University laboratories and technical colleges need a small flying machine for research and teaching in flight control. It must hover and move slowly in any direction inside an ordinary room, among people and furniture. The product is a coaxial micro helicopter: two rotors turn opposite ways on one mast, and there is no tail.

Users write their own control software, so the motion sensors must give steady readings while the rotors turn. They add sensors of their own and fly beginners' code, so hard landings and touched walls are routine. A blade that meets an obstacle should give way. Dealers replace damaged parts with hand tools.

A small specialist maker will sell it through dealers in laboratory equipment. It is a premium product: performance and repair come before the lowest price. The maker has the usual small mills, lathes, printers and an electronics bench. Local suppliers cut sheet metal and gears, cast, mould, grind, harden, coat and make springs.

| Need | Target or limit |
|---|---|
| Yearly volume | 100 |
| Payload added by the user | 60 g |
| Mass ready to fly, without payload | 420 g at most |
| Storage case, inside, rotors spread | 400 mm circle, 340 mm high |
| Hover on one charge, without payload | 20 minutes |
| Supply | 11.1 V, 45 W in hover |
| Hard landing, with payload | 50 mm drop on a level floor, no damage |
| Onboard computer to accept | 58 x 17 x 4.2 mm module, two 70-pole connectors |
| Radio link to accept | standard USB wireless stick |
| Surroundings | dry rooms |

---

## What the room and the case allow

At the limits, the craft hovers at 480 g, or 4.7 N. A 341 mm rotor sweeps 0.091 m², so the ideal power is 4.7 x √(4.7 / (2 x 1.2 x 0.091)) = 22 W. A 250 mm rotor would need 30 W, two thirds of the 45 W allowed before any loss in blades, gears and motors. I take 340.8 mm, which leaves about 29 mm all round in the case for padding.

For the landing I assume that the legs give 5 mm. At 445 g with payload, the mean force is 4.4 N x 55 / 5 = 48 N. A springy leg peaks at twice the mean, or about 24 N a foot.

## Steering without a tail

| Choice | Taken | Rejected, and why |
|---|---|---|
| Turning on the spot | a motor for each rotor; their difference in torque turns the craft | one motor with a differential: more gears, and a brake to control |
| Moving sideways | swashplate on the lower rotor | sliding the 114 g battery: 20 mm gives only 0.022 N m, and needs a slide |
| Steadying the upper rotor | weighted bar | a second swashplate, with links past the lower rotor |
| Drive | 8.33:1 gears | direct: 0.09 N m at 0.0035 N m/A would take 26 A from these motors |
| Frame sheet | 1 mm 7075 aluminium | 1.5 mm carbon laminate: stiffer, but needs a supplier and a jet cutter that we lack |

The feathering axes are 62 mm apart. Motors, servo inputs and swashplate guide all lie on the diagonals, which leaves the fore-and-aft and side planes free for the ribs.

## Two shafts in one mast

Twelve-tooth brass pinions drive 100-tooth acetal gears of module 0.5 at 28 mm centres. Twelve teeth need a profile shift of about (17 - 12) / 17 = 0.29 to avoid undercut. The pinions get +0.3 and the gears -0.3, which keeps the centres standard.

The lower gear turns a solid 3 mm shaft for the upper rotor. The upper gear turns a 4 x 3.3 mm tube for the lower rotor. The inner shaft runs in bearings at the tube's two hubs, so the 0.16 mm gap between the shafts doesn't depend on the frame. The tube runs in two bearings at 24.5 mm centres in the carrier.

| Axis | Needed | Available |
|---|---|---|
| Each rotor, full throttle | 0.09 N m | 0.075 continuous, 0.11 peak |
| Each servo | blade load to be measured | 0.04 N m rated: 4.2 N at the 9.5 mm horn |

Full throttle is therefore for short bursts. The motor current is 0.09 / 8.33 / 0.0035 = 3.1 A, within the controller's 6 A. At its flats the inner shaft's foot is 1.9 mm across. Even taken as a 1.9 mm round it sees 82 MPa at peak torque, low for hardened steel.

Lift at full throttle is about 3.1 N a rotor. The gear hubs press on the bearings' inner rings and so pass it into the carrier. A collar on the tube takes the weight at rest.

## Heads that let a blade give way

Each pair of blades sits in one aluminium holder that rocks on the hub. The two 31 N pulls cancel in the holder, so its pivots don't carry them. Each blade swings on one screw up to 90 degrees either way. It folds when struck, and its own pull straightens it again.

A servo swing of 26 degrees moves the pushrod 9.5 x sin 26° = 4.2 mm. At 16.2 mm radius this tilts the swashplate 15 degrees. Pitch links at 9 mm radius on both plate and holder pass that tilt on one to one.

The bar's weights pull 43 N each. The 1.5 mm wire sees 27 MPa at its flats, and a set screw standing in each flat stops a weight from flying off.

## Keeping the gyros quiet

Two blades at 3,000 rpm pass 100 times a second. Against the laminate, the sheet has 71 x 1³ / (50 x 1.5³) = 42% of the bending stiffness. I therefore hook and glue a 9 mm deep rib under the deck and hang the battery near its two ends. With a 96 g battery the lowest deck mode would be an estimated 130 Hz. The 114 g one lowers it to 130 x √(96 / 114) = 119 Hz at worst, still to be tested. With 60 g of payload on the deck it may be 130 x √(96 / 174) = 97 Hz, too near the blades' 100, so the rib must be deeper.

## Legs for a hard landing

The legs are 2 mm carbon rods at 44 degrees, running from a central hub through the deck's corners. Below its splint a leg is free for 51 mm. Its bending stress is 24 N x cos 44° x 51 mm / 0.785 mm³ = 1,120 MPa, against a bending strength of roughly 1,500 MPa for pultruded carbon. If that whole moment enters the splint's 4.7 mm deep jaw on the deck, the jaw carries about 190 N. Metal takes it, and not the glue, but the stress in the 1 mm thick jaw has to be worked out.

## Making a hundred a year

| Pieces | Material | Process, and what it asks |
|---|---|---|
| Deck, ribs, portal, gussets | 7075-T6 | laser cut, anodised; flat parts with hooks and slots |
| Motor plate | 6061-T6 | laser cut; reamed holes set the gear mesh |
| Leg hub, carrier, follower | PA12 | printed, then seats or flats milled; the hub's leg clamps tapped M2 |
| Swash guide, rib feet, stick cradle | PA12 | printed |
| Blades | PA6 | moulded, one cavity a hand; 0.6 mm edges and even weight justify the tool |
| Holders, heads, swash rings, gear hubs, collar, bar centre | 6061-T6 | turned, milled |
| Link rods, pushrods | 304 stainless | threaded wire |
| Main gears; pinions | acetal; brass | turned, hobbed; run-out beside the teeth |
| Shafts, pivot screws | 420 stainless | hardened, ground |
| Bar; its pin; its bushes | 301; 303 stainless; phosphor bronze | ground; turned; turned |
| Swash ball; seats and bar weights | acetal; brass | turned |
| Feet; spacer | PA6; acetal | turned |
| Main board | FR4 | four layers, assembled |

Bought parts include motors, servos, speed controllers, bearings, ball links, legs, radios and the sonar. The battery is a 1,600 mAh pack of 18 Wh.

## Wires clear of the gears

The speed controllers are tied to the side ribs, close to motors and board. Servo leads are tied to the rear ribs, outside the gears. The battery plug sits on a rear leg, and pulling it isolates the craft. The computer plugs in under the board. The wireless stick stands in front, where a cradle takes its pull.

## Building and mending

1. Build the lower head with its tube and swashplate, and pass it down through the carrier. Fit the upper gear from below.
2. Pass the upper head's shaft down through the tube. Fit the lower gear, then the motor mount.
3. Bolt on the front and rear ribs. Lower this unit onto the finished deck and fit the side ribs.
4. Plug in the leads. Push in the legs and tighten their clamp screws, then fit feet, stick, battery and blades.

A blade comes off with one screw and nut. A motor is held by two screws, but it has only about 6 mm to drop above the leg below it, and its shaft stands 7.5 mm up through the plate. With glued legs, changing one could mean cutting that leg free. An M2 set screw in the hub therefore clamps each leg. Once its two shrink sleeves are slit and the screw is loosened, the leg draws out, and a motor above it has about 23 mm to drop.

At 0.03 N m the screw presses 0.03 / (0.2 x 0.002) = 75 N. With an assumed friction of 0.2 on both sides of the leg, it holds 2 x 0.2 x 75 = 30 N. A landing pushes the leg against the end of its hole, so the most that pulls on the clamp is the unplugging of the battery, which I take as 10 N. Nylon creeps under a screw, so the grip has to be tested.

## Check against the brief

| Target | Verdict |
|---|---|
| 100 a year | two craft a week; the blade mould is the main special tool, and the working hours have to be added up |
| 60 g payload | to be tested: estimated lift is 480 to 650 g, against 380 to 445 g |
| 420 g | 320 g aimed at; the pieces add up to about 385 g. Met on both, to be weighed |
| 400 mm circle | met: 342 mm |
| 340 mm height | met: 300 mm with the bar at its stop |
| 20 minutes | missed. At 320 g, 1.6 Ah / 3.7 A = 26 minutes to empty, and 26 x 0.8 = 20.8 with a fifth of the charge kept for landing. At 385 g, 20.8 x (320 / 385)^1.5 = 16 minutes |
| 11.1 V, 45 W | missed at 385 g: 41 x (385 / 320)^1.5 = 54 W. At 320 g, 41 W estimated, to be tested |
| 50 mm drop | to be tested; the 5 mm give is assumed |
| Computer, wireless stick | met: two 70-pole sockets hold the 58 x 17 x 4.2 mm module 0.9 mm clear of the cross rib; a USB A socket takes the stick |
| Steady sensors | to be tested, once the deck is stiffened for the payload |
| Blades that give way | met: they fold 90 degrees |
| Slow flight among people | to be tested; unguarded tips pass at 2π x 50 x 0.17 = 53 m/s, so the harm of a blow has to be measured, and a guard added if needed |
| Hand-tool repair | met for blades and speed controllers; legs draw out after one screw and two sleeves, with 30 N of grip against 10 N by the sum above, to be tested; to be tested for motors and main board; the deck needs a spare with its glued portal, cross rib, gussets and front ribs |
| Dry rooms | met: shielded shaft bearings, no other seals |

The pack holds 1,600 mAh because 20 minutes with that reserve take 3.7 A x 20 / 60 h / 0.8 = 1.54 Ah at 320 g, still to be tested in hover. A 1,350 mAh pack would be 18 g lighter, but even at 302 g would give only 17.5 x (320 / 302)^1.5 = 19 minutes. The craft must come down to the 320 g on which the hover estimates rest, so the pieces other than the pack must lose 385 - 320 = 65 g. Where it can come off has to be worked out, and a lighter deck may cost stiffness.

Weak spots that stay open:
- If the heavier figure and the lowest lift estimate both hold, 445 g with payload leaves only 35 g of lift in hand. Hover then takes 0.09 x 445 / 480 = 0.083 N m a rotor, above the continuous 0.075; losing the 65 g brings it to 0.071.
- Payload shortens the flight, with the same reserve to roughly 16 minutes at 380 g or 13 at 445 g, if power rises with mass to the power 1.5.
- The follower that turns the swashplate has about 1.5 degrees of lash. If flight shows that this upsets the steering, the fork's 0.1 mm gap must shrink.
- Nothing disconnects a flat battery in flight. The board lands the craft at 10.2 V, and the controllers throttle back below 9.6 V. After landing the board still drains the pack, so it needs a cut-off or an alarm.

The model that follows doesn't yet have the deeper rib or the lower weight. Both hold up its release: without the rib a payload may upset the gyros, and without the lower weight you get neither the flying time nor the hover power that you asked for.

design.py (build123d, millimetres) builds the pieces and their assembly, and ends with product, the parts list, where each made piece names the folder of its shop programs. Its other words: bodies: what moves as one, the first standing still; joins: how the copies of a body hold; joints: a tree, each at 0 in the pose drawn; stops: copies that meet at the end of a range; loops: pins that close a linkage; couples: gears, screws, belts and cables; cables: drawn only; order: each copy with the way it comes from, and how far; show: about six seconds of the product at work; along: threaded on before the wire is fixed; in_place: wound, tied or threaded where it sits; yearly: how many are made in a year; spec: the ratings, loads, sizes and flows of such a product; drives: what moves each axis; tools: tool points with their payload; balances: it walks, flies, swims or balances. Part 1 of 3:

FILE: design.py
"""The mast stands on the origin and the nose points to -x."""

from math import acos, atan2, cos, degrees, hypot, pi, radians, sin, sqrt, tan

from build123d import *


# ---------------------------------------------------------------- main sizes; heights are from the floor
HEIGHT = 274
ROTOR_R = 170.4
BAR_Z = 268.5
UPPER_Z = 254  # feathering axes
LOWER_Z = 192
SWASH_Z = 176.5
SERVO_Z = 155
DRIVE_TURN = 45  # motors, servo inputs and swashplate guide lie on the diagonal
BAR_PHASE = 49  # the bar leads the upper holder
BAR_SWING = 17
SERVO_SWING = 26  # tilts the swashplate 15 degrees; the controller keeps the two servos together within that tilt
BLADE_FOLD = 90

UPPER_TURN = 25
LOWER_TURN = 88
BAR_TILT = 6
UPPER_FEATHER = -4.9  # with this link's length the holder is level when the bar is
UPPER_LAG = (-14.5, -12.5)
LOWER_LAG = (-16, -2)

# ---------------------------------------------------------------- fits and holes
PRESS = 0.04  # interference between two made pieces
BALL_PLAY = 0.04
GLUE = 0.1
SLIP = 0.02  # comes off shafts and pilots that slide into their bearings and bores
PIVOT_PLAY = 0.03  # comes off a journal that rocks in a bush
SEAT_PLAY = 0.03  # for the retaining compound round a thin bearing in aluminium
GROUND_PRESS = 0.02  # of a ground shaft or a bush in a reamed hole
PLUG_TIGHT = 0.02  # of plugs on their pins
PRINT_PLAY = 0.3
MOULD_PLAY = 0.2  # round a moulded piece that swings
FLAT_PLAY = 0.04  # across two flats that drive or clock a piece
LEAD_IN, FINE_LEAD_IN = 0.3, 0.2  # the second on thin walls
M16, M2, M25 = 1.6, 2, 2.5
M16_CORE, M16_CLEAR, M2_CLEAR = 1.25, 1.7, 2.2
PILOT_D, TAPPING_CLEAR, PILOT_DEPTH = 1.7, 2.4, 5.8  # for 2.2 x 6.5 tapping screws
PIN_SCREW_PILOT, PIN_SCREW_TIP, PIN_SCREW_HOLE = 2, 1.5, 1.55  # a headless M2.5 screw: the pilot that seats on a step in its hole, its tip, and the tip's way
PIN_SCREW_SLOT, THREAD_CHAMFER, TIP_CHAMFER, TAP_RUN_OUT = (0.5, 0.8), 0.3, 0.1, 0.7
SEAM = 0.3

# ---------------------------------------------------------------- frame plates
PLATE_T = 1
SLOT_W = PLATE_T + 0.2
DECK_TOP = 50
DECK_Z = DECK_TOP - PLATE_T
DECK_HALF = [(-67.5, 22, 7), (-55, 27, 3), (-55, 55, 7), (-45, 55, 3), (-40, 65.5, 4), (38, 65.5, 4), (42, 55, 3), (55, 55, 7),
             (55, 37, 8), (65, 29, 6), (76, 29, 4), (76, 9, 2), (62, 9, 3)]  # x, y, corner radius
DECK_HOLES = [(-14, 51, 14.5), (-29.5, 51.5, 8.5)]  # x, y, diameter
WINDOW_X, WINDOW_Y, WINDOW_L, WINDOW_W = 2, 15.5, 62, 9
SPINE_HOLE_X, SPINE_HOLE_D = 50, 14
DECK_SLOTS = [(-30, 29), (17, 29), (24, 29)]
DECK_SLOT_L, DECK_SLOT_W = 12, 3
FINDER_SEATS = [(-51, 0, 180), (20, 48.5, 90), (20, -48.5, -90)]  # cross-shaped seats for three range finders: x, y, the way they look
FINDER_BAR, FINDER_STEM, FINDER_STEM_AT = (7, 32), (21, 8.5), 3.5
FINDER_SLITS, FINDER_SLIT = [(9, y) for y in (-14, -8, 8, 14)], (7, 1.5)
CROSS_RIB_X = 35.5  # the sheet bends more easily than the laminate, so a rib under the deck keeps its first mode above the blades' 100 Hz
CROSS_RIB_END, CROSS_RIB_KNEE = (43, 3.5), (12, 9)  # y, depth
CROSS_HOOKS_Y, CROSS_HOOK_L, CROSS_HOOK_H = (-39, 0, 39), 2.5, 1.3  # three hooks pass up through slots, and slide over the deck by their length

HOOK_Y, HOOK_TIP_Y, HOOK_Z, ARCH_Y = 63, 58, 45.5, 67.5  # each side rib hooks into a notch in the deck's edge
SIDE_RIB = [(20, 165.5, 0), (25, 165.5, 1), (35.5, 139, 2), (35.5, 119, 4), (22, 109, 1.5), (22, 103.5, 1.5), (48, 91, 40), (65, 66, 30), (ARCH_Y, 52, 3),
            (ARCH_Y, HOOK_Z, 1), (HOOK_TIP_Y, HOOK_Z, 1), (HOOK_TIP_Y, DECK_TOP - SLOT_W, 0.5), (HOOK_Y, DECK_TOP - SLOT_W, 0), (HOOK_Y, DECK_TOP, 0),
            (HOOK_TIP_Y, DECK_TOP, 0.5), (55.5, 68, 20), (40, 83, 30), (7.5, 99, 2),
            (7.5, 117, 1), (27, 117, 1), (27, 133.3, 1), (20, 133.3, 0.5), (20, 140, 0.5), (22.3, 140, 1), (22.3, 160.8, 0.8), (20, 160.8, 0)]  # y, z, radius
SIDE_RIB_BAY = [(24.3, 140, 1), (31.5, 140, 1), (24.3, 157.6, 0.6)]  # between the slanted bar and the upright strut
SIDE_RIB_WINDOW, SIDE_RIB_HOLE_D = (31.2, 129, 3.6, 14), 2.6  # y, z, width, height; the holes leave room, so that the foot bearing alone centres the leg hub
RIB_FOOT, RIB_FOOT_Y, RIB_FOOT_SCREWS, RIB_FOOT_SCREW_H = (5.5, 10, 7), 60.5, 2.3, 4  # a block that screws each side rib to the deck: size, place, screws from its middle
RIB_FOOT_X = -(PLATE_T + RIB_FOOT[0]) / 2
RIB_GAP = 8  # between the two front ribs, and between the two rear ribs
PORTAL_X, PORTAL_TOP, PORTAL_BAR, PORTAL_OUT, PORTAL_IN, PORTAL_TAB_W, TAB_Z = -37, 93.5, 5, 22, 15, 4, 47.5
PORTAL_POST_Y = (PORTAL_OUT + PORTAL_IN) / 2
PORTAL_HOLES_Z = (62, 88)
FRONT_RIB = [(-10, 160, 1), (-14.5, 160, 1), (-14.5, 149.5, 1), (-21, 148, 1), (-22, 143.5, 0.8), (-28, 143.5, 1), (-28.5, 138.5, 0.8), (-32, 137.5, 1),
             (-33, 132, 0.8), (-40.5, 132, 1), (-40.5, 89, 1), (PORTAL_X - SLOT_W / 2, 89, 0), (PORTAL_X - SLOT_W / 2, PORTAL_TOP, 0),
             (PORTAL_X + SLOT_W / 2, PORTAL_TOP, 0), (PORTAL_X + SLOT_W / 2, 89, 0), (-33, 89, 1), (-33, 110, 3), (-18, 110, 2), (-16, 100, 1), (-10, 100, 1),
             (-10, 117, 1), (-27, 117, 1), (-27, 133, 2), (-21, 139, 2), (-10, 139, 1)]  # x, z, radius
FRONT_RIB_WINDOW = (-34, 121, 6, 13)
REAR_RIB = [(13.7, 164.5, 1), (21.5, 164.5, 1), (22, 147, 3), (29, 135, 3), (39, 131, 1), (39, 113, 1), (22, 110, 3), (16, 100, 1), (10, 100, 1),
            (10, 117, 1), (19, 117, 0.8), (19, 119.5, 0.8), (27, 119.5, 1), (27, 131, 2), (20, 139, 2), (13.7, 139, 1)]
HUB_SCREW_R, HUB_BOLT_R, HUB_SCREWS_Z = 11, 13, (103.5, 110.5)
TOWER_SCREW_Y = 22.3
FRONT_BOLT, REAR_BOLT, TAIL_BOLT = (-17.5, 144), (18.3, 150), (29, 116.5)  # x, z
SPACER_D = 5

# ---------------------------------------------------------------- legs; s runs down a leg from the mast's axis, n square to it and upward
LEG_D, LEG_ANGLE, LEG_START = 2, 44, 10
FOOT_D, FOOT_XY, FOOT_HOLE_DEPTH = 8, 78.5, 5.7
LEG_TURNS = (135, 225, 315, 45)  # the two front legs first
FOOT_S = FOOT_XY * sqrt(2) / cos(radians(LEG_ANGLE))
LEG_APEX = FOOT_D / 2 + FOOT_S * sin(radians(LEG_ANGLE))
LEG_L = 146
SPLINT_W, SPLINT_S, GUSSET_ROOTS_S = 2.2, (64, 103), (84, 96.5)
JAW_R, JAW_TIP_H = (69.7, 74.4), 1.5  # a gusset's jaw takes the deck's corner: its throat and its tips
GUSSET_SLOT_R, LEG_SLOT_R = (59.6, JAW_R[0] + GLUE), (61.7, 66.2)  # the jaw passes through the long slot and slides outward, and the leg then shuts it in
SLEEVE_L, SLEEVE_WALL, SLEEVES_S = 5, 0.3, (64.5, 97.5)

# ---------------------------------------------------------------- gears, shafts and bearings
MODULE, PRESSURE_ANGLE, PINION_TEETH, GEAR_TEETH, SHIFT, BACKLASH = 0.5, 20, 12, 100, 0.3, 0.05
RATIO = GEAR_TEETH / PINION_TEETH
MOTOR_R = MODULE * (PINION_TEETH + GEAR_TEETH) / 2
PINION_D, PINION_W = MODULE * (PINION_TEETH + 2 + 2 * SHIFT), 4
GEAR_D, GEAR_W, GEAR_BORE = MODULE * (GEAR_TEETH + 2 - 2 * SHIFT), 3, 8
GEAR_HOLES = [(17.5, 9, 10, 0), (9.5, 4.5, 10, 18)]  # radius, diameter, count, first angle
GEAR_RECESS = (7, 23, 1)  # thins the web between hub and rim: inner and outer radius, depth
LOW_GEAR_Z, HIGH_GEAR_Z = 125, 129.5
MAIN_BEARING, INNER_BEARING, STUB_BEARING, SWASH_BEARING = (4, 8, 3), (3, 6, 2.5), (2.5, 6, 2.6), (8, 12, 2.5)  # MR84, MR63, 682X, MR128: bore, outside, width
NOSE_WALL = 0.5  # hubs and collars touch only a bearing's inner ring
INNER_HUB_D, INNER_HUB_L = 9.4, 3.2
OUTER_HUB_D, OUTER_HUB_L, OUTER_HUB_NOSE = INNER_HUB_D, 3.8, 1.7
INNER_D, INNER_Z, INNER_FLAT, INNER_FLAT_L = 3, (117.3, 250), 0.3, 3
STUB_D, STUB_TOP = STUB_BEARING[0], HIGH_GEAR_Z + STUB_BEARING[2]  # the inner shaft's thinner foot, whose shoulder rests on a bearing in the outer gear's hub
OUTER_D, OUTER_BORE, OUTER_Z, SHAFT_WAY_D = 4, 3.3, (HIGH_GEAR_Z + GEAR_W, 190), 3.4  # the tube ends on a step in each of its two hubs
TANG_W, TANG_L = 2, 1.2  # two tangs on the tube's foot stand in a slot of the gear hub, and carry the lower rotor's torque
OUTER_SCREW_Z, OUTER_SCREW_TURNS = 2.2, (DRIVE_TURN - 90, DRIVE_TURN)  # two set screws, at 0.03 N m, keep the hub on the tube and take up the lash
COLLAR_D, COLLAR_L, COLLAR_NOSE = 8, 3, 0.3
MOTOR_D, MOTOR_L, MOTOR_CAP_L, MOTOR_REAR_BOSS, MOTOR_HOLES, MOTOR_THREAD = 12, 23, 3, (3.5, 1), 9, 3
MOTOR_SHAFT_D, MOTOR_SHAFT_L, MOTOR_FLAT = 2, 7.5, 0.5
MOTOR_Z = 120  # the motors' faces and the underside of their plate
MOTOR_PLATE_T, MOTOR_PLATE_D, MOTOR_EAR_D, MOTOR_BOSS_D = 1.5, 49, 16, 4
MOTOR_PLATE_HOLES = (17.5, 9, (-90, -45, 45, 90, 135, 225))  # radius, diameter, angles
PINION_Z, PINION_HUB_D, PINION_HUB_L, PINION_NECK_D, PINION_VENT_D = 121.8, 5, 2.7, 4.2, 1.4
PINION_BORE_L = MOTOR_Z + MOTOR_SHAFT_L - PINION_Z  # the motor's shaft ends on a step, which sets the teeth's height
PINION_LENGTHS = [z + (GEAR_W + PINION_W) / 2 - PINION_Z for z in (LOW_GEAR_Z, HIGH_GEAR_Z)]

# ---------------------------------------------------------------- leg hub and carrier
HUB_Z, HUB_TUBE_D, HUB_BORE, HUB_FLANGE_D, HUB_FLANGE_T = 96, 13.5, 10.5, 27, 2.5
HUB_SPIGOT_D, HUB_SPIGOT_L, HUB_SPIGOT_PLAY = 13, 0.9, 0.04
HUB_LUG_R, HUB_LUG_Z, LUG_T = 16, (100.5, 113.5), 5.5
HUB_POCKET_R, HUB_POCKET = 8.6, (3.6, 5)
LEG_BOSS_D, LEG_BOSS_S = 5.5, 24
LEG_SCREW_S, LEG_SCREW_L = 20, 4  # a set screw clamps each leg, so that it can be drawn out
PLATE_SCREW_R, BOSS_D = 10.5, 5.2
FOOT_BEARING_Z, FOOT_FLOOR_T = 117.8, 1.3  # this bearing centres the leg hub, and so the motors, on the mast
TOWER_Z, TOWER_TOP, TOWER_D, TOWER_BORE, SHELF_T, SHELF_D = 133.5, 165.5, 11, 6.5, 4.5, 18
SHELVES_Z = (TOWER_Z, TOWER_TOP - SHELF_T)
TOWER_RECESS_D, TOWER_RECESS_TOP, KEY_WAY = 14, 136.8, (3.4, 2.7)  # room for the gear hub, and grooves for its screws' key
TOWER_BEARINGS_Z = (HIGH_GEAR_Z + GEAR_W + OUTER_HUB_L + OUTER_HUB_NOSE, TOWER_TOP - MAIN_BEARING[2])
SHELF_ARM = [(0, 3), (-14, 3), (-14, -14.5), (-9.5, -14.5), (-9.5, -5.4), (0, -5.4)]  # along and across the drive's diagonal
SHELF_LUG_Y, RIB_ROOM_Y = (15, 25), 19.8
REAR_POST_X, REAR_POST_W = 10.4, 4
FRONT_WEB, REAR_WEB = (-21, -4, 137.5, 149), (21, 144, 156)  # x from, x to, z from, z to; x to, z from, z to
WEB_POCKET_X, WEB_POCKET = -10.5, (8, 5, 10)  # lightens the front web
GUIDE_T, GUIDE_D, GUIDE_BORE, GUIDE_SCREW_X = 2.2, 15, 9.4, 9.7
GUIDE_GROOVE_W, COLLAR_SCREW_Z, COLLAR_SCREW_TURN = 1.4, TOWER_TOP + COLLAR_NOSE + COLLAR_L / 2, DRIVE_TURN - 90  # way for the mast collar's key
GUIDE_R, GUIDE_POST_T, GUIDE_POST_W, GUIDE_TOP = 14.3, 2.8, 7.5, 184
GUIDE_SLOT_Z = 170.5  # the slot for the guide pin is open at the top

# ---------------------------------------------------------------- servos and ball links
SERVO_L, SERVO_W, SERVO_UP, SERVO_DOWN, SERVO_END = 22.5, 11.5, 4.5, 13, 5.75  # case above and below the ears; axis to the nearer end
SERVO_EARS, SERVO_EAR_T, SERVO_HOLES, SERVO_SEAMS = 31.5, 1.5, 27.5, (-1.5, -9)
SERVO_COLLAR_D, SERVO_COLLAR_H, SPLINE_D, SPLINE_TEETH, SPLINE_DEPTH, SPLINE_PLAY = 10, 2.5, 4, 15, 0.25, 0.04
SERVO_SEAT, SERVO_OFFSET = 8, 11.5  # ears and output axis from the mast
HORN_R, HORN_T, HORN_HUB_D, HORN_TIP_D = 9.5, 2, 6.5, 4
LINK_BALL_D, STUD_STAND, STUD_L, STUD_FLANGE = 3.4, 2.4, 2, (2.6, 0.4)
EYE_D, EYE_T, END_L, END_D, END_THREAD = 5, 1.5, 7.5, 2.8, 4
LINK_ROD_L, PUSHROD_L = 7, 13

# ---------------------------------------------------------------- swashplate; z from the ball's centre
SWASH_BALL_D, SWASH_BALL_L, SWASH_BALL_BORE, SWASH_PLAY = 6, 3.9, 4.05, 0.08
SEAT_D, SEAT_L = 7.6, 1.4
LINK_R = 9  # pitch links from the mast
BOSS_R = LINK_R - STUD_STAND
RING_D, RING_TOP, RING_LUG_W, RING_LUG_Z, RING_SHOULDER, RING_SHOULDER_D, RING_BORES = 9.8, 1.7, 4, -1.7, -3, 9, (6.4, 7.1)
RING_BOTTOM = RING_SHOULDER - SWASH_BEARING[2]
FIXED_D, FIXED_BOTTOM, FIXED_LIP_D = 14, -6.1, 11
ARM_IN, ARM_OUT, ARM_TOP, ARM_W, ARM_ROOT_R = 11.4, 13.8, 1.7, 3.4, 2
ARM_KNEES = [(11, -4.8), (ARM_OUT, -2.2)]
ARM_TURNS = (0, 90, 180)  # guide pin, then the two pushrods
PUSHROD_R = ARM_OUT + STUD_STAND
GUIDE_PIN_D, GUIDE_PIN_HOLE, GUIDE_PIN_L, GUIDE_PIN_IN = 1.5, 1.55, 8, 1.6

# ---------------------------------------------------------------- rotor heads; z from the feathering axis
BARREL_D = 7.4
BARREL_FLATS, BUSH_SEAT_H = 6.4, 4.2  # across the milled flats that seat the bushes' flanges and clock the follower
BUSH_D, BUSH_L, BUSH_FLANGE = 3, 1.5, (4, 1)  # the feathering bushes, whose flanges also locate a holder lengthwise
HOLDER_PLAY = 0.2  # end play, more than the two flanges, the flats and the opening scatter together
HOLDER_OPENING = (BARREL_FLATS + 2 * BUSH_FLANGE[1] + HOLDER_PLAY, 9.2, 2.2)  # x, y, corner radius
HOLDER_T, HOLDER_RING, HOLDER_NECK, HOLDER_FILLET = 4.8, (11.6, 2 * BOSS_R, 4.5), 5, 1.6
BOLT_R, FORK_W, FORK_ROOT = 18.5, 8, 14.4
PIVOT_TIP_R, PIVOT_SEAT_R, PIVOT_PILOT_L, PIVOT_THREAD_L = 2, 5.4, 3.5, 3.5
HEAD_TOP, HEAD_BOTTOM, HEAD_SCREW_Z = HEIGHT - UPPER_Z, -12.5, -6.8
HEAD_SIDE = [(2.3, HEAD_BOTTOM), (2.3, -9.5), (3.2, -8.6), (3.2, -3), (BARREL_D / 2, -2), (BARREL_D / 2, 2), (3, 3), (3.2, 7.8), (BARREL_D / 2, 8.6),
             (BARREL_D / 2, HEAD_TOP - LEAD_IN), (BARREL_D / 2 - LEAD_IN, HEAD_TOP)]  # radius, z
HEAD_BORE_TOP = INNER_Z[1] - UPPER_Z + 0.3
HEAD_SLOT_W, HEAD_SLOT_L = 3.65, 5
HUB_TOP, HUB_BOTTOM, HUB_LEAD_IN, FOLLOWER_Z = 5.3, -9.5, 0.7, -6.6
FOLLOWER_D, FOLLOWER_H, FOLLOWER_REACH, PRONG_T, PRONG_GAP, PRONG_H = 10.2, 5, 12, 1.4, END_D + 0.1, 2
FOLLOWER_STOP_Z = -4.5  # the hub's lower flats end in the shoulder on which the follower stops
BAR_D, BAR_BORE, BAR_L, BAR_HALF = 1.5, 1.55, 182, 94
BAR_BOSS_D, BAR_BOSS_L, BAR_NECK_D, BAR_BALL_S = 3.6, 3.6, 2.6, 7.3
TRUNNION_D, TRUNNION_L, TRUNNION_TAP_L, BAR_NOTCH = 2.5, 8, 4.2, (0.15, 1.7)  # the bar passes through its pivot pin, and a set screw in the pin stands in its notch
BAR_BUSH_D, BAR_BUSH_L, BAR_BUSH_FLANGE = 3.5, (BARREL_D - HEAD_SLOT_W) / 2, (4.4, 0.3)
BAR_BALL_L = 3
WEIGHT_D, WEIGHT_TIP_D, WEIGHT_L, WEIGHT_FLAT, WEIGHT_SCREW_Z = 8, 5.8, 14, 3, 7
BAR_FLAT, BAR_FLAT_L, BAR_FLAT_S = 0.25, 2.6, BAR_HALF - WEIGHT_L + WEIGHT_SCREW_Z  # a weight's screw stands in this, so that it can't fly off

# blade: x from its bolt, y toward the leading edge
ROOT_W, ROOT_T = FORK_W, 2.6
FORK_GAP, ROOT_HOLE = ROOT_T + MOULD_PLAY, M16 + MOULD_PLAY  # a blade swings freely, and its centrifugal pull brings it into line
BLADE_L, BLADE_EDGE = ROTOR_R - BOLT_R, 0.6
BLADE_SECTIONS = [(5, 4, -4, 0, 0, 0, ROOT_T, ROOT_T), (36.5, 3, -22, 0, -7, 1.5, 1.4, BLADE_EDGE), (149, 0.5, -12, -2.5, -5, 0.7, 0.9, BLADE_EDGE),
                  (BLADE_L, -3, -12, -2.9, -5, 0.4, 0.8, BLADE_EDGE)]  # x, leading and trailing y, their heights, camber, thickness, edge thickness
AEROFOIL = [(0, 0, 0), (0.08, 0.36, 0.65), (0.35, 0.98, 1), (0.7, 0.75, 0.6), (1, 0, 0)]  # shares of the chord, the camber and the thickness
UPPER_CONING, LOWER_CONING = -1, 0.8  # of the blade against its root

# ---------------------------------------------------------------- electrics
STANDOFF_L, STANDOFF_AF = 7, 4
BOARD_Z, BOARD_T = DECK_TOP + STANDOFF_L, 1.2
BOARD_HALF = [(-39, 14, 1), (-33, 14, 1), (-33, 18, 1), (78, 18, 2)]
BOARD_SCREWS = [(x, side * y) for x, y in ((-35.5, 11.3), (39, 14.5)) for side in (1, -1)]
BOARD_POSTS, POST_D, POST_BASE = [(69, side * 14.5) for side in (1, -1)], 3, (8, 8, 1)  # the board's tail rests on these when a plug is pushed in
POWER_SOCKETS = {"battery": (-10.5, -11), "upper": (-20.5, -11), "lower": (-20.5, 11)}  # JST VH, 3.96 mm
SERVO_HEADERS = {name: (1 + 3.6 * k, -12) for k, name in enumerate(("upper", "lower", "roll", "pitch"))}  # 2.54 mm
SIGNAL_SOCKETS = {"receiver": (21, -14.5), "radio": (30, -14.5), "sonar": (48, 14.5)}  # PicoBlade, 1.25 mm
PORT_X, PORT, PORT_LIFT, PORT_MOUTH = -27.5, (14, 13.1, 5.7), 1.2, 13  # USB A: its row of pins, its shell, the shell above the board, the mouth in front of the pins
PORT_PINS = [*[(0, y, 0.92) for y in (-3.5, -1, 1, 3.5)], *[(-2.71, y, 2.3) for y in (-6.57, 6.57)]]  # x, y, hole
POWER_PITCH, POWER_BASE, POWER_PLUG, POWER_POST, POWER_HOLE = 3.96, (7.8, 8.5, 3.2), (7.8, 6.4, 11), 1.1, 1.7
HEADER_PITCH, HEADER_PIN, HEADER_OUT, HEADER_HOLE, SERVO_PLUG_L = 2.54, 0.64, 6, 1, 14
SIGNAL_PITCH, SIGNAL_BODY, SIGNAL_PLUG, SIGNAL_PIN, SIGNAL_HOLE, SIGNAL_FLOOR = 1.25, (6.8, 3.2, 4.2), (5.6, 2.2, 4.6), 0.3, 0.5, 1
PIN_TAIL = 2.8
MODULE_SIZE, MODULE_X, MODULE_SOCKET, MODULE_PLUG, MODULE_PLUGS_X = (58, 17, 4.2), 43, (17, 3.5, 1.5), (15, 1.8, 1.1), (-15, 15)
BATTERY, BATTERY_X, STRAP_W, STRAP_T = (65, 34, 22.5), 1.5, 10, 1
STRAPS_X = (-22, 26)  # a strap and a pad at each end of the pack load the deck near the portal and the cross rib
BATTERY_PAD, BALANCE_PLUG, BALANCE_PITCH = (12, 28, 2), (4.1, 12.3, 7.5), 2.5  # the pads grip the pack and keep it off the screw heads and the windows' edges; JST XH
BATTERY_Z = DECK_Z - BATTERY_PAD[2] - BATTERY[2]
SUPPLY_HALF, SUPPLY_PIN, SUPPLY_PITCH, SUPPLY_S, PLUG_TIE_S = (10, 6, 4), (1.3, 4), 3, 70, 67  # Deans micro 2R: each half, its pins, and where the halves meet on the leg
ESC, ESC_AT, ESC_SLOPE = (22, 11, 5), (37, 90.5), -30
PHASE_SOCKET, PHASE_PLUG, PHASE_PLUG_IN, PHASE_KEY, PHASE_PITCH = (6, 9.6, 2.2), (7, 7.6, 1.4), 4, 0.5, 2  # Pico-Lock, 2 mm
PHASE_MOUTH = (-ESC[0] / 2 - 0.5, 0, 2.8)  # the header stands on the controller's own board, in the open end of its sleeve
TIE_W, TIE_T, TIE_HEAD = 2.5, 1, (4.5, 4, 3.5)
LEAD_TIE_X, LEAD_TIE_Z, SERVO_WIRE_D = (27, 39), 122.5, 0.8  # holds the servo leads to the rear ribs, clear of the gears
PAD, PAD_AT = (68, 20, 4), (-1, -31.5)
RECEIVER, RECEIVER_X, RADIO, RADIO_X = (37, 19, 3), -16, (28, 19, 3), 18
SONAR_AT, SONAR_BOARD, SONAR_D, SONAR_L, SONAR_SCREW, SONAR_PLUG = (47, 29.5), (20, 20, 3), 15.5, 12, 7.7, (9, 6, 8)
STICK, STICK_X, STICK_Z = (7, 18, 42), -61, 66
USB_PLUG, USB_SOCKET, ADAPTER_ARM_H = (4.5, 12, 12), (8, 16, 15.8), 7.1  # USB A; the adapter's moulding stands on the deck
CRADLE_WALL, CRADLE_ARM_H = 1.5, 5.5
CRADLE_BRIDGE, CRADLE_SCREW_Y = (4, 2), 11  # a bridge over the adapter's arm leads the stick's pull into the deck


# ================================================================ helpers
def polar(r, angle, z=0):
    return Vector(r * cos(radians(angle)), r * sin(radians(angle)), z)


def turn(angle, z=0):
    return Pos(0, 0, z) * Rot(0, 0, angle)


def radial(angle, r, z=0):
    """A place on a radius, with its z axis pointing outward and its x axis down."""
    return turn(angle, z) * Pos(r, 0, 0) * Rot(0, 90, 0)


def outline(corners):
    """A face from its corners (x, y, radius)."""
    with BuildSketch() as sketch:
        with BuildLine():
            FilletPolyline([c[:2] for c in corners], radius=[c[2] for c in corners], close=True)
        make_face()
    face = sketch.sketch.face()
    return face if face.normal_at().Z > 0 else -face


def both_sides(half):
    return [(x, -y, r) for x, y, r in half] + half[::-1]


def leg_point(s, n=0):
    """Radius and height of a point beside a leg."""
    a = radians(LEG_ANGLE)
    return s * cos(a) + n * sin(a), LEG_APEX - s * sin(a) + n * cos(a)


def on_leg(angle, s=0):
    """A place on a leg, with its z axis down the leg and its x axis toward the floor."""
    return turn(angle, LEG_APEX) * Rot(0, 90 + LEG_ANGLE, 0) * Pos(0, 0, s)


def tooth_outline(teeth, shift):
    """Involute teeth, the first on +x."""
    pitch_r, alpha = MODULE * teeth / 2, radians(PRESSURE_ANGLE)
    base_r, tip_r, root_r = pitch_r * cos(alpha), pitch_r + MODULE * (1 + shift), pitch_r - MODULE * (1.25 - shift)
    involute = lambda a: tan(a) - a
    thick = MODULE * (pi / 2 + 2 * shift * tan(alpha)) - BACKLASH
    half = lambda r: degrees(thick / (2 * pitch_r) + involute(alpha) - involute(acos(min(base_r / r, 1))))
    radii = (root_r, (root_r + tip_r) / 2, tip_r)
    edges = []
    for k in range(teeth):
        at, step = 360 * k / teeth, 360 / teeth
        rise, fall = [polar(r, at - half(r)) for r in radii], [polar(r, at + half(r)) for r in radii[::-1]]
        edges += [Edge.make_three_point_arc(*rise), Edge.make_line(rise[-1], fall[0]), Edge.make_three_point_arc(*fall),
                  Edge.make_line(fall[-1], polar(root_r, at + step - half(root_r)))]
    return Face(Wire(edges))


UP = (Align.CENTER, Align.CENTER, Align.MIN)
DOWN = (Align.CENTER, Align.CENTER, Align.MAX)
FLIP = Rot(180, 0, 0)


# ================================================================ frame plates
def make_deck():
    with BuildPart() as deck:
        with BuildSketch():
            add(outline(both_sides(DECK_HALF)))
            for side in (1, -1):
                for x, y, d in DECK_HOLES:
                    with Locations((x, side * y)):
                        Circle(d / 2, mode=Mode.SUBTRACT)
                with Locations((WINDOW_X, side * WINDOW_Y)):
                    RectangleRounded(WINDOW_L, WINDOW_W, 2, mode=Mode.SUBTRACT)
                with Locations(*[(x, side * y) for x, y in DECK_SLOTS]):
                    SlotOverall(DECK_SLOT_L, DECK_SLOT_W, rotation=90, mode=Mode.SUBTRACT)
                with Locations((0, side * ARCH_Y)):
                    Rectangle(SLOT_W, 2 * (ARCH_Y - HOOK_Y + 0.2), mode=Mode.SUBTRACT)
                with Locations((PORTAL_X, side * PORTAL_POST_Y)):
                    Rectangle(SLOT_W, PORTAL_TAB_W + 0.2, mode=Mode.SUBTRACT)
            for x, y, way in FINDER_SEATS:
                with Locations(Location((x, y), way)):
                    RectangleRounded(*FINDER_BAR, 1.5, mode=Mode.SUBTRACT)
                    with Locations((FINDER_STEM_AT, 0)):
                        RectangleRounded(*FINDER_STEM, 1.5, mode=Mode.SUBTRACT)
                    with Locations(*FINDER_SLITS):
                        SlotOverall(*FINDER_SLIT, mode=Mode.SUBTRACT)
            with Locations((SPINE_HOLE_X, 0)):
                Circle(SPINE_HOLE_D / 2, mode=Mode.SUBTRACT)
            with Locations(*[(CROSS_RIB_X, y) for y in CROSS_HOOKS_Y]):
                Rectangle(SLOT_W, 2 * (CROSS_HOOK_L + GLUE), mode=Mode.SUBTRACT)
            for start, end, width in ((*LEG_SLOT_R, LEG_D + 0.2), (*GUSSET_SLOT_R, SLOT_W)):
                with PolarLocations((start + end) / 2, 4, DRIVE_TURN):
                    Rectangle(end - start, width, mode=Mode.SUBTRACT)
            with Locations(SONAR_AT):
                Circle(SONAR_D / 2 + 0.25, mode=Mode.SUBTRACT)
            with Locations(*BOARD_SCREWS, *SONAR_SCREWS):
                Circle(M2_CLEAR / 2, mode=Mode.SUBTRACT)
            with Locations(*DECK_SCREWS):
                Circle(TAPPING_CLEAR / 2, mode=Mode.SUBTRACT)
        extrude(amount=PLATE_T)
    return deck.part


def rib(corners, window, holes, bay=None):
    with BuildPart() as plate:
        with BuildSketch():
            add(outline(corners))
            if window:
                with Locations(window[:2]):
                    RectangleRounded(*window[2:], 1.2, mode=Mode.SUBTRACT)
            if bay:
                add(outline(bay), mode=Mode.SUBTRACT)
            for x, z, d in holes:
                with Locations((x, z)):
                    Circle(d / 2, mode=Mode.SUBTRACT)
        extrude(amount=PLATE_T)
    return plate.part


SIDE_SCREWS = [(HUB_SCREW_R, z) for z in HUB_SCREWS_Z] + [(TOWER_SCREW_Y, z + SHELF_T / 2) for z in SHELVES_Z]
RIB_FOOT_SCREW = (RIB_FOOT_Y + RIB_FOOT_SCREWS, DECK_TOP + RIB_FOOT_SCREW_H)
DECK_SCREWS = [(x, side * y) for x, y in ((RIB_FOOT_X, RIB_FOOT_Y - RIB_FOOT_SCREWS), (STICK_X, CRADLE_SCREW_Y)) for side in (-1, 1)]
FRONT_BOLTS = [(-HUB_BOLT_R, z) for z in HUB_SCREWS_Z] + [FRONT_BOLT]
REAR_BOLTS = [(HUB_BOLT_R, z) for z in HUB_SCREWS_Z] + [REAR_BOLT, TAIL_BOLT]
SONAR_SCREWS = [(SONAR_AT[0] + k * SONAR_SCREW, SONAR_AT[1] - k * SONAR_SCREW) for k in (1, -1)]


def make_side_rib():
    return rib(SIDE_RIB, SIDE_RIB_WINDOW, [(*at, SIDE_RIB_HOLE_D) for at in (*SIDE_SCREWS, RIB_FOOT_SCREW)], SIDE_RIB_BAY)


def make_front_rib():
    return rib(FRONT_RIB, FRONT_RIB_WINDOW, [(*at, M2_CLEAR) for at in FRONT_BOLTS])


def make_rear_rib():
    return rib(REAR_RIB, None, [(*at, M2_CLEAR) for at in REAR_BOLTS])


def make_portal():
    tab_in, tab_out = PORTAL_POST_Y - PORTAL_TAB_W / 2, PORTAL_POST_Y + PORTAL_TAB_W / 2
    half = [(PORTAL_OUT, PORTAL_TOP, 4), (PORTAL_OUT, DECK_TOP, 0), (tab_out, DECK_TOP, 0), (tab_out, TAB_Z, 0.5), (tab_in, TAB_Z, 0.5),
            (tab_in, DECK_TOP, 0), (PORTAL_IN, DECK_TOP, 0), (PORTAL_IN, PORTAL_TOP - PORTAL_BAR, 2)]
    holes = [(side * PORTAL_POST_Y, z, TAPPING_CLEAR) for side in (1, -1) for z in PORTAL_HOLES_Z]
    return rib(half + [(-y, z, r) for y, z, r in half[::-1]], None, holes)


def make_cross_rib():
    (end_y, end_depth), (knee_y, depth) = CROSS_RIB_END, CROSS_RIB_KNEE
    under, top = DECK_Z + SLOT_W, DECK_Z + SLOT_W + CROSS_HOOK_H
    hook = [(0, DECK_Z, 0), (0, top, 0.5), (2, top, 0.5), (2, under, 0.5), (1, under, 0), (1, DECK_Z, 0)]  # hook lengths, z, radius
    half = [(end_y, DECK_Z, 0), (end_y, DECK_Z - end_depth, 1.5), (knee_y, DECK_Z - depth, 20)]
    hooks = [(y + k * CROSS_HOOK_L, z, r) for y in CROSS_HOOKS_Y for k, z, r in hook]
    return rib(hooks + half + [(-y, z, r) for y, z, r in half[::-1]], None, [])


def make_gusset():
    """A splint that lies on a leg above and below the deck. Its jaw bears under and on the deck's corner, so that a landing doesn't load the glue."""
    low, high, (throat, tip) = LEG_D / 2, LEG_D / 2 + SPLINT_W, JAW_R
    toe = DECK_Z + SLOT_W
    return rib([(*leg_point(SPLINT_S[0], low), 0.5), (*leg_point(SPLINT_S[1], low), 0.5), (*leg_point(SPLINT_S[1], high), 0.5), (*leg_point(GUSSET_ROOTS_S[1], high), 0.6),
                (tip, DECK_Z - JAW_TIP_H, 0.8), (tip, DECK_Z, 0.3), (throat, DECK_Z, 0), (throat, toe, 0), (tip, toe, 0.3), (tip, toe + JAW_TIP_H, 0.8),
                (*leg_point(GUSSET_ROOTS_S[0], high), 3), (*leg_point(SPLINT_S[0], high), 0.5)], None, [])


def make_motor_plate():
    """Aluminium, which spreads the motors' heat into the downwash."""
    r, d, angles = MOTOR_PLATE_HOLES
    with BuildPart() as plate:
        with BuildSketch() as sketch:
            Circle(MOTOR_PLATE_D / 2)
            SlotCenterToCenter(2 * MOTOR_R, MOTOR_EAR_D)
            fillet([v for v in sketch.vertices() if abs(hypot(v.X, v.Y) - MOTOR_PLATE_D / 2) < 0.01], 3)
            Circle(HUB_SPIGOT_D / 2, mode=Mode.SUBTRACT)
            with Locations(*[polar(r, a) for a in angles]):
                Circle(d / 2, mode=Mode.SUBTRACT)
            with PolarLocations(PLATE_SCREW_R, 2):
                Circle(TAPPING_CLEAR / 2, mode=Mode.SUBTRACT)
            with PolarLocations(MOTOR_R, 2):  # the motors' bosses in reamed holes set the mesh
                Circle(MOTOR_BOSS_D / 2, mode=Mode.SUBTRACT)
                with GridLocations(0, MOTOR_HOLES, 1, 2):
                    Circle((M16 + 0.2) / 2, mode=Mode.SUBTRACT)
        extrude(amount=MOTOR_PLATE_T)
    return plate.part


def make_foot():
    with BuildPart() as foot:
        Sphere(FOOT_D / 2)
        with Locations((0, 0, FOOT_D / 2)):
            Hole((LEG_D + GLUE) / 2, FOOT_HOLE_DEPTH)
    return foot.part


def make_spacer():
    with BuildPart() as spacer:
        Cylinder(SPACER_D / 2, RIB_GAP, align=UP)
        chamfer(spacer.edges().filter_by(GeomType.CIRCLE), LEAD_IN)
        Hole(M2_CLEAR / 2)
    return spacer.part


# ================================================================ nylon pieces
def make_leg_hub():
    (lug_z, lug_top), seat_d = HUB_LUG_Z, STUB_BEARING[1] + GLUE / 2
    with BuildPart() as hub:
        with Locations((0, 0, MOTOR_Z)):
            Cylinder(HUB_TUBE_D / 2, MOTOR_Z - HUB_Z, align=DOWN)
            Cylinder(HUB_FLANGE_D / 2, HUB_FLANGE_T, align=DOWN)
            Cylinder((HUB_SPIGOT_D - HUB_SPIGOT_PLAY) / 2, HUB_SPIGOT_L, align=UP)
            chamfer(hub.edges().sort_by(Axis.Z)[-1], LEAD_IN)
            with PolarLocations(PLATE_SCREW_R, 2, DRIVE_TURN):
                Cylinder(BOSS_D / 2, PILOT_DEPTH + 1, align=DOWN)
        with Locations((0, 0, lug_z)):
            Box(2 * HUB_LUG_R, RIB_GAP, lug_top - lug_z, align=UP)
            with Locations((-(PLATE_T + LUG_T) / 2, 0)):
                Box(LUG_T, 2 * HUB_LUG_R, lug_top - lug_z, align=UP)
            with PolarLocations(HUB_POCKET_R, 2):
                Box(*HUB_POCKET, lug_top - lug_z, align=UP, mode=Mode.SUBTRACT)
        with Locations(*[on_leg(a, LEG_START - 2) for a in LEG_TURNS]):
            Cylinder(LEG_BOSS_D / 2, LEG_BOSS_S - LEG_START + 2, align=UP)
        with Locations(*LEG_CLAMPS):
            Cylinder(BOSS_D / 2, LEG_D / 2 + LEG_SCREW_L, align=UP)
        with Locations(*[on_leg(a, LEG_START) for a in LEG_TURNS]):
            Cylinder((LEG_D + PRINT_PLAY) / 2, LEG_BOSS_S, align=UP, mode=Mode.SUBTRACT)
        with Locations(*[on_leg(a, LEG_BOSS_S) for a in LEG_TURNS]):
            Cone(LEG_D / 2, LEG_D / 2 + 2 * LEAD_IN, 2 * LEAD_IN, align=DOWN, mode=Mode.SUBTRACT)
        with Locations(*LEG_CLAMPS):
            Cylinder(M2 / 2, 2 * LEG_SCREW_L, align=UP, mode=Mode.SUBTRACT)
        with Locations((0, 0, FOOT_BEARING_Z - FOOT_FLOOR_T)):
            Cylinder(HUB_BORE / 2, FOOT_BEARING_Z - HUB_Z, align=DOWN, mode=Mode.SUBTRACT)
            Hole(STUB_BEARING[1] / 2 - NOSE_WALL)
        with Locations((0, 0, MOTOR_Z + HUB_SPIGOT_L)):
            CounterSinkHole(seat_d / 2, seat_d / 2 + LEAD_IN, MOTOR_Z + HUB_SPIGOT_L - FOOT_BEARING_Z, 90)
        with Locations((0, 0, MOTOR_Z)):
            with PolarLocations(PLATE_SCREW_R, 2, DRIVE_TURN):
                Hole(PILOT_D / 2, PILOT_DEPTH)
        for z in HUB_SCREWS_Z:
            for side in (1, -1):
                with Locations(Pos(side * HUB_BOLT_R, 0, z) * Rot(90, 0, 0)):
                    Hole(M2_CLEAR / 2, RIB_GAP / 2)
                with Locations(Pos(-PLATE_T / 2, side * HUB_SCREW_R, z) * Rot(0, 90, 0)):
                    Cylinder(PILOT_D / 2, LUG_T, align=DOWN, mode=Mode.SUBTRACT)
    return hub.part


def make_rib_foot():
    with BuildPart() as foot:
        Box(*RIB_FOOT, align=UP)
        chamfer(foot.edges().filter_by(Axis.X).group_by(Axis.Z)[-1], 1)
        with Locations((0, -RIB_FOOT_SCREWS)):
            Hole(PILOT_D / 2)
        with Locations(Pos(0, RIB_FOOT_SCREWS, RIB_FOOT_SCREW_H) * Rot(0, 90, 0)):
            Hole(PILOT_D / 2)
    return foot.part


def shelf_outline():
    """Each shelf has an arm round each servo's ear, which ends in a lug for a side rib."""
    with BuildSketch() as shelf:
        Polygon(*SHELF_ARM, align=None, rotation=DRIVE_TURN)
        with Locations((-LUG_T / 2, -sum(SHELF_LUG_Y) / 2)):
            Rectangle(LUG_T + PLATE_T, SHELF_LUG_Y[1] - SHELF_LUG_Y[0])
        with Locations((-PLATE_T / 2, -RIB_ROOM_Y)):
            Rectangle(LUG_T, 2 * LUG_T, align=(Align.MIN, Align.MAX), mode=Mode.SUBTRACT)
        mirror(about=Plane.XZ)
        Circle(SHELF_D / 2)
    return shelf.sketch


def servo_place(k):
    """The underside of a servo's ears, with z along its output and x up."""
    out = DRIVE_TURN + 180 - 90 * k
    across = 90 if k == 0 else -90
    return Location(Plane(polar(SERVO_SEAT, out, SERVO_Z) + polar(SERVO_OFFSET, out + across), x_dir=(0, 0, 1), z_dir=polar(1, out)))


EAR_HOLES_X = [SERVO_END - SERVO_L / 2 + side * SERVO_HOLES / 2 for side in (1, -1)]


def make_carrier():
    seat_d, seat_l = MAIN_BEARING[1] + GLUE / 2, MAIN_BEARING[2]
    with BuildPart() as carrier:
        with Locations((0, 0, TOWER_Z)):
            Cylinder(TOWER_D / 2, TOWER_TOP - TOWER_Z, align=UP)
            with Locations(Location((REAR_POST_X, 0), DRIVE_TURN)):
                Box(REAR_POST_W, REAR_POST_W, TOWER_TOP - TOWER_Z, align=UP)
        for z in SHELVES_Z:
            extrude(Pos(0, 0, z) * shelf_outline(), SHELF_T, dir=(0, 0, 1))
        with Locations((0, 0, TOWER_TOP)):
            with PolarLocations(GUIDE_SCREW_X, 2):
                Cylinder(BOSS_D / 2, SHELF_T, align=DOWN)
        x0, x1, z0, z1 = FRONT_WEB
        with Locations(((x0 + x1) / 2, 0, z0)):
            Box(x1 - x0, RIB_GAP, z1 - z0, align=UP)
        x1, z0, z1 = REAR_WEB
        tip = REAR_POST_X - REAR_POST_W / sqrt(2)
        with BuildSketch(Plane.XY.offset(z0)):
            Polygon((tip, 0), (tip + RIB_GAP / 2, -RIB_GAP / 2), (x1, -RIB_GAP / 2), (x1, RIB_GAP / 2), (tip + RIB_GAP / 2, RIB_GAP / 2), align=None)
        extrude(amount=z1 - z0)
        with Locations((0, 0, TOWER_Z)):
            Hole(TOWER_RECESS_D / 2, TOWER_RECESS_TOP - TOWER_Z)
            Hole(TOWER_BORE / 2)
            Hole(seat_d / 2, TOWER_BEARINGS_Z[0] + seat_l - TOWER_Z)
            with Locations(*[turn(a) for a in OUTER_SCREW_TURNS]):
                Box(SHELF_D, *KEY_WAY, align=(Align.MIN, Align.CENTER, Align.MIN), mode=Mode.SUBTRACT)
        with Locations((WEB_POCKET_X, 0, FRONT_WEB[3])):
            Box(*WEB_POCKET, align=DOWN, mode=Mode.SUBTRACT)
        with Locations((0, 0, TOWER_RECESS_TOP)):
            Cone(seat_d / 2 + LEAD_IN, seat_d / 2, LEAD_IN, align=UP, mode=Mode.SUBTRACT)
        with Locations((0, 0, TOWER_TOP)):
            CounterSinkHole(seat_d / 2, seat_d / 2 + LEAD_IN, seat_l, 90)
            with PolarLocations(GUIDE_SCREW_X, 2):
                Hole(PILOT_D / 2, PILOT_DEPTH)
        with Locations(*[servo_place(k) * Pos(x, 0, SERVO_EAR_T) for k in (0, 1) for x in EAR_HOLES_X]):
            Cylinder(PILOT_D / 2, PILOT_DEPTH, align=UP, mode=Mode.SUBTRACT)
        with Locations(*[Pos(-PLATE_T / 2, side * y, z) * Rot(0, 90, 0) for side in (1, -1) for y, z in SIDE_SCREWS[2:]]):
            Cylinder(PILOT_D / 2, LUG_T, align=DOWN, mode=Mode.SUBTRACT)
        with Locations(*[Pos(x, 0, z) * Rot(90, 0, 0) for x, z in (FRONT_BOLT, REAR_BOLT)]):
            Hole(M2_CLEAR / 2, RIB_GAP / 2)
    return carrier.part


def make_guide():
    post = radial(DRIVE_TURN, GUIDE_R) * Rot(0, 0, 90)  # x across the post, y up
    with BuildPart() as guide:
        with BuildSketch(Plane.XY.offset(TOWER_TOP)):
            Circle(GUIDE_D / 2)
            SlotCenterToCenter(2 * GUIDE_SCREW_X, BOSS_D)
            Rectangle(GUIDE_R + GUIDE_POST_T, GUIDE_POST_W, rotation=DRIVE_TURN, align=(Align.MIN, Align.CENTER))
            Circle(GUIDE_BORE / 2, mode=Mode.SUBTRACT)
            with PolarLocations(GUIDE_SCREW_X, 2):
                Circle(TAPPING_CLEAR / 2, mode=Mode.SUBTRACT)
        extrude(amount=GUIDE_T)
        with BuildSketch(Plane.XY.offset(COLLAR_SCREW_Z - GUIDE_GROOVE_W / 2)):
            Rectangle(GUIDE_D, GUIDE_GROOVE_W, rotation=COLLAR_SCREW_TURN, align=(Align.MIN, Align.CENTER))
        extrude(amount=GUIDE_T, mode=Mode.SUBTRACT)
        with BuildSketch(Plane(post)):
            add(outline([(-GUIDE_POST_W / 2, TOWER_TOP, 0), (GUIDE_POST_W / 2, TOWER_TOP, 0), (GUIDE_POST_W / 2, GUIDE_TOP, 2), (-GUIDE_POST_W / 2, GUIDE_TOP, 2)]))
            with Locations((0, GUIDE_TOP)):
                SlotOverall(2 * (GUIDE_TOP - GUIDE_SLOT_Z), GUIDE_PIN_D + PRINT_PLAY, rotation=90, mode=Mode.SUBTRACT)
                RegularPolygon(GUIDE_PIN_D, 4, mode=Mode.SUBTRACT)  # lead-in
        extrude(amount=GUIDE_POST_T)
    return guide.part


def follower_bore():
    with BuildSketch() as bore:
        add(flatted(BARREL_D + PRINT_PLAY, BARREL_FLATS + FLAT_PLAY))
        fillet(bore.vertices(), 1.2)
    return bore.sketch

def follower_slots():
    with BuildSketch() as slots:
        with GridLocations(0, 2 * FOLLOWER_REACH, 1, 2):
            SlotOverall(2 * (FOLLOWER_REACH - BOSS_R + 0.5), PRONG_GAP, rotation=90)
    return slots.sketch


def make_follower():
    """Its flats and its forks are milled together, and set the cyclic phase."""
    with BuildPart() as follower:
        with Locations((0, 0, FOLLOWER_STOP_Z - FOLLOWER_Z)):
            Cylinder(FOLLOWER_D / 2, FOLLOWER_H, align=DOWN)
        with BuildSketch():
            RectangleRounded(PRONG_GAP + 2 * PRONG_T, 2 * FOLLOWER_REACH, 1)
            add(follower_slots(), mode=Mode.SUBTRACT)
        extrude(amount=PRONG_H / 2, both=True)
        extrude(follower_bore(), FOLLOWER_H, both=True, mode=Mode.SUBTRACT)
    return follower.part


CRADLE_FACE = PORTAL_X - PLATE_T / 2
PORT_Z = BOARD_Z + BOARD_T + PORT_LIFT + PORT[2] / 2


def make_cradle():
    """Goes over the wireless stick's adapter, and is screwed to the deck and the portal."""
    deep, wide = USB_SOCKET[0] + PRINT_PLAY, USB_SOCKET[1] + PRINT_PLAY
    arm_top = PORT_Z + ADAPTER_ARM_H / 2
    with BuildPart() as cradle:
        with BuildSketch(Plane.XY.offset(PORTAL_HOLES_Z[0])):
            add(outline(both_sides([(STICK_X - 2, wide / 2 + CRADLE_WALL - 0.5, 0), (CRADLE_FACE - 8, PORTAL_OUT - 0.5, 3), (CRADLE_FACE, PORTAL_OUT - 0.5, 0), (CRADLE_FACE, PORTAL_IN + 0.5, 0),
                                    (CRADLE_FACE - 7, PORTAL_IN + 0.5, 2), (STICK_X + deep / 2 + CRADLE_BRIDGE[0], wide / 2 + CRADLE_WALL, 0)])))
        extrude(amount=CRADLE_ARM_H / 2, both=True)
        with BuildSketch(Plane.XY.offset(DECK_TOP)):
            with Locations((STICK_X, 0)):
                RectangleRounded(deep + 2 * CRADLE_WALL, wide + 2 * CRADLE_WALL, CRADLE_WALL)
        extrude(amount=STICK_Z - 0.5 - DECK_TOP)
        with Locations(*[(*at, DECK_TOP) for at in DECK_SCREWS[2:]]):
            Cylinder(BOSS_D / 2, PILOT_DEPTH + 1.2, align=UP)
            Hole(PILOT_D / 2, PILOT_DEPTH + 0.2)
        with Locations((STICK_X + deep / 2, 0, arm_top + CRADLE_BRIDGE[1])):
            Box(CRADLE_BRIDGE[0], wide + 2 * CRADLE_WALL, 2 * CRADLE_BRIDGE[1], align=(Align.MIN, Align.CENTER, Align.MAX))
        with Locations((STICK_X, 0, DECK_TOP)):
            Box(deep, wide, 2 * USB_SOCKET[2], align=UP, mode=Mode.SUBTRACT)
            Box(2 * deep, wide, arm_top - DECK_TOP, align=(Align.MIN, Align.CENTER, Align.MIN), mode=Mode.SUBTRACT)  # way for the adapter's arm
        with Locations(*[Pos(CRADLE_FACE, side * PORTAL_POST_Y, PORTAL_HOLES_Z[0]) * Rot(0, 90, 0) for side in (1, -1)]):
            Hole(PILOT_D / 2, PILOT_DEPTH)
    return cradle.part


# ================================================================ drive
def make_main_gear():
    with BuildPart() as gear:
        with BuildSketch():
            add(tooth_outline(GEAR_TEETH, -SHIFT))
            Circle(GEAR_BORE / 2, mode=Mode.SUBTRACT)
            for r, d, count, first in GEAR_HOLES:
                with PolarLocations(r, count, first):
                    Circle(d / 2, mode=Mode.SUBTRACT)
        extrude(amount=GEAR_W)
        with BuildSketch(Plane.XY.offset(GEAR_W)):
            Circle(GEAR_RECESS[1])
            Circle(GEAR_RECESS[0], mode=Mode.SUBTRACT)
        extrude(amount=-GEAR_RECESS[2], mode=Mode.SUBTRACT)
    return gear.part


def pinion_side(length):
    """Radius and z of the hub, and of the neck that passes the other gear."""
    hub, neck, teeth = PINION_HUB_D / 2, PINION_NECK_D / 2, length - PINION_W
    side = [(hub - FINE_LEAD_IN, 0), (hub, FINE_LEAD_IN), (hub, PINION_HUB_L)]
    return side + [(neck, PINION_HUB_L + hub - neck), (neck, teeth)] if teeth > PINION_HUB_L + 1 else side


def pinion(length):
    with BuildPart() as part:
        with BuildSketch(Plane.XZ):
            Polygon((0, 0), *pinion_side(length), (0, length - PINION_W), align=None)
        revolve()
        extrude(Pos(0, 0, length - PINION_W) * tooth_outline(PINION_TEETH, SHIFT), PINION_W)
        Hole(PINION_VENT_D / 2)
        with Locations(FLIP):
            CounterSinkHole(MOTOR_SHAFT_D / 2, MOTOR_SHAFT_D / 2 + FINE_LEAD_IN, PINION_BORE_L, 90)
        with Locations(radial(0, 0, PINION_HUB_L / 2)):
            Cylinder(M16 / 2, PINION_HUB_D, align=UP, mode=Mode.SUBTRACT)
    return part.part


def make_short_pinion():
    return pinion(PINION_LENGTHS[0])


def make_long_pinion():
    return pinion(PINION_LENGTHS[1])


# the gear hubs: radius and z from the face on which the gear lies; the spigots are knurled
SPIGOT_R = (GEAR_BORE + 2 * PRESS) / 2
SPIGOT_SIDE = [(SPIGOT_R - LEAD_IN, -GEAR_W), (SPIGOT_R, 2 * LEAD_IN - GEAR_W), (SPIGOT_R, 0)]
INNER_HUB_SIDE = [(STUB_D / 2 + NOSE_WALL, LOW_GEAR_Z - HIGH_GEAR_Z), (STUB_D / 2 + NOSE_WALL, -GEAR_W), *SPIGOT_SIDE, (INNER_HUB_D / 2, 0), (INNER_HUB_D / 2, INNER_HUB_L)]
OUTER_HUB_END = OUTER_HUB_L + OUTER_HUB_NOSE
OUTER_HUB_SIDE = [*SPIGOT_SIDE, (OUTER_HUB_D / 2, 0), (OUTER_HUB_D / 2, OUTER_HUB_L), (OUTER_D / 2 + NOSE_WALL, OUTER_HUB_L), (OUTER_D / 2 + NOSE_WALL, OUTER_HUB_END)]


def bearing_seat(bearing, face, way):
    """Radius and z from a face inward: lead-in, seat, shoulder, and a relief that clears the inner ring."""
    r, relief, floor = (bearing[1] + SEAT_PLAY) / 2, bearing[1] / 2 - NOSE_WALL, face + way * bearing[2]
    return [(r + FINE_LEAD_IN, face), (r, face + way * FINE_LEAD_IN), (r, floor), (relief, floor), (relief, floor + way * LEAD_IN)]


OUTER_HUB_SEAT = bearing_seat(STUB_BEARING, -GEAR_W, 1)


def bored(side, bore, lead_in):
    """The half section of a bush with that outside."""
    start, end = side[0][1], side[-1][1]
    return [(bore / 2, start + lead_in), (bore / 2 + lead_in, start), *side, (bore / 2, end)]


def make_inner_gear_hub():
    with BuildPart() as hub:
        with BuildSketch(Plane.XZ):
            Polygon(*bored(INNER_HUB_SIDE, STUB_D, FINE_LEAD_IN), align=None)
        revolve()
        with Locations(radial(0, 0, INNER_HUB_L / 2)):
            Hole(M16 / 2)
    return hub.part


def flatted(d, across):
    """A circle with two flats, which face along x."""
    with BuildSketch() as sketch:
        Circle(d / 2)
        Rectangle(across, 2 * d, mode=Mode.INTERSECT)
    return sketch.sketch


def make_outer_gear_hub():
    with BuildPart() as hub:
        with BuildSketch(Plane.XZ):
            Polygon((SHAFT_WAY_D / 2, OUTER_HUB_SEAT[-1][1]), *OUTER_HUB_SEAT[::-1], *OUTER_HUB_SIDE, (SHAFT_WAY_D / 2, OUTER_HUB_END), align=None)
        revolve()
        with Locations((0, 0, OUTER_HUB_END)):
            CounterSinkHole(OUTER_D / 2, OUTER_D / 2 + FINE_LEAD_IN, OUTER_HUB_END - TANG_L, 90)
        extrude(flatted(OUTER_D, TANG_W), TANG_L, both=True, mode=Mode.SUBTRACT)
        with Locations(*[radial(a, 0, OUTER_SCREW_Z) for a in OUTER_SCREW_TURNS]):
            Cylinder(M16 / 2, OUTER_HUB_D, align=UP, mode=Mode.SUBTRACT)
    return hub.part


COLLAR_SIDE = [(OUTER_D / 2 + NOSE_WALL, 0), (OUTER_D / 2 + NOSE_WALL, COLLAR_NOSE), (COLLAR_D / 2, COLLAR_NOSE),
               (COLLAR_D / 2, COLLAR_NOSE + COLLAR_L - LEAD_IN), (COLLAR_D / 2 - LEAD_IN, COLLAR_NOSE + COLLAR_L)]


def make_mast_collar():
    with BuildPart() as ring:
        with BuildSketch(Plane.XZ):
            Polygon(*bored(COLLAR_SIDE, OUTER_D, FINE_LEAD_IN), align=None)
        revolve()
        with Locations(radial(0, 0, COLLAR_NOSE + COLLAR_L / 2)):
            Cylinder(M16 / 2, COLLAR_D, align=UP, mode=Mode.SUBTRACT)
    return ring.part


INNER_FLATS = [(STUB_D / 2 - INNER_FLAT, LOW_GEAR_Z - INNER_HUB_L / 2), (INNER_D / 2 - INNER_FLAT, UPPER_Z + HEAD_SCREW_Z)]  # from the axis, height


def stepped_side(low_d, high_d, step, length, lead_in):
    """Radius and z of a ground shaft that is thicker above the step."""
    return [(low_d / 2 - lead_in, 0), (low_d / 2, lead_in), (low_d / 2, step), (high_d / 2, step), (high_d / 2, length - lead_in), (high_d / 2 - lead_in, length)]


INNER_SIDE = stepped_side(STUB_D - SLIP, INNER_D - SLIP, STUB_TOP - INNER_Z[0], INNER_Z[1] - INNER_Z[0], LEAD_IN)
OUTER_SIDE = stepped_side(OUTER_D - SLIP, OUTER_D + GROUND_PRESS, LOWER_Z + HUB_BOTTOM - OUTER_Z[0], OUTER_Z[1] - OUTER_Z[0], TIP_CHAMFER)
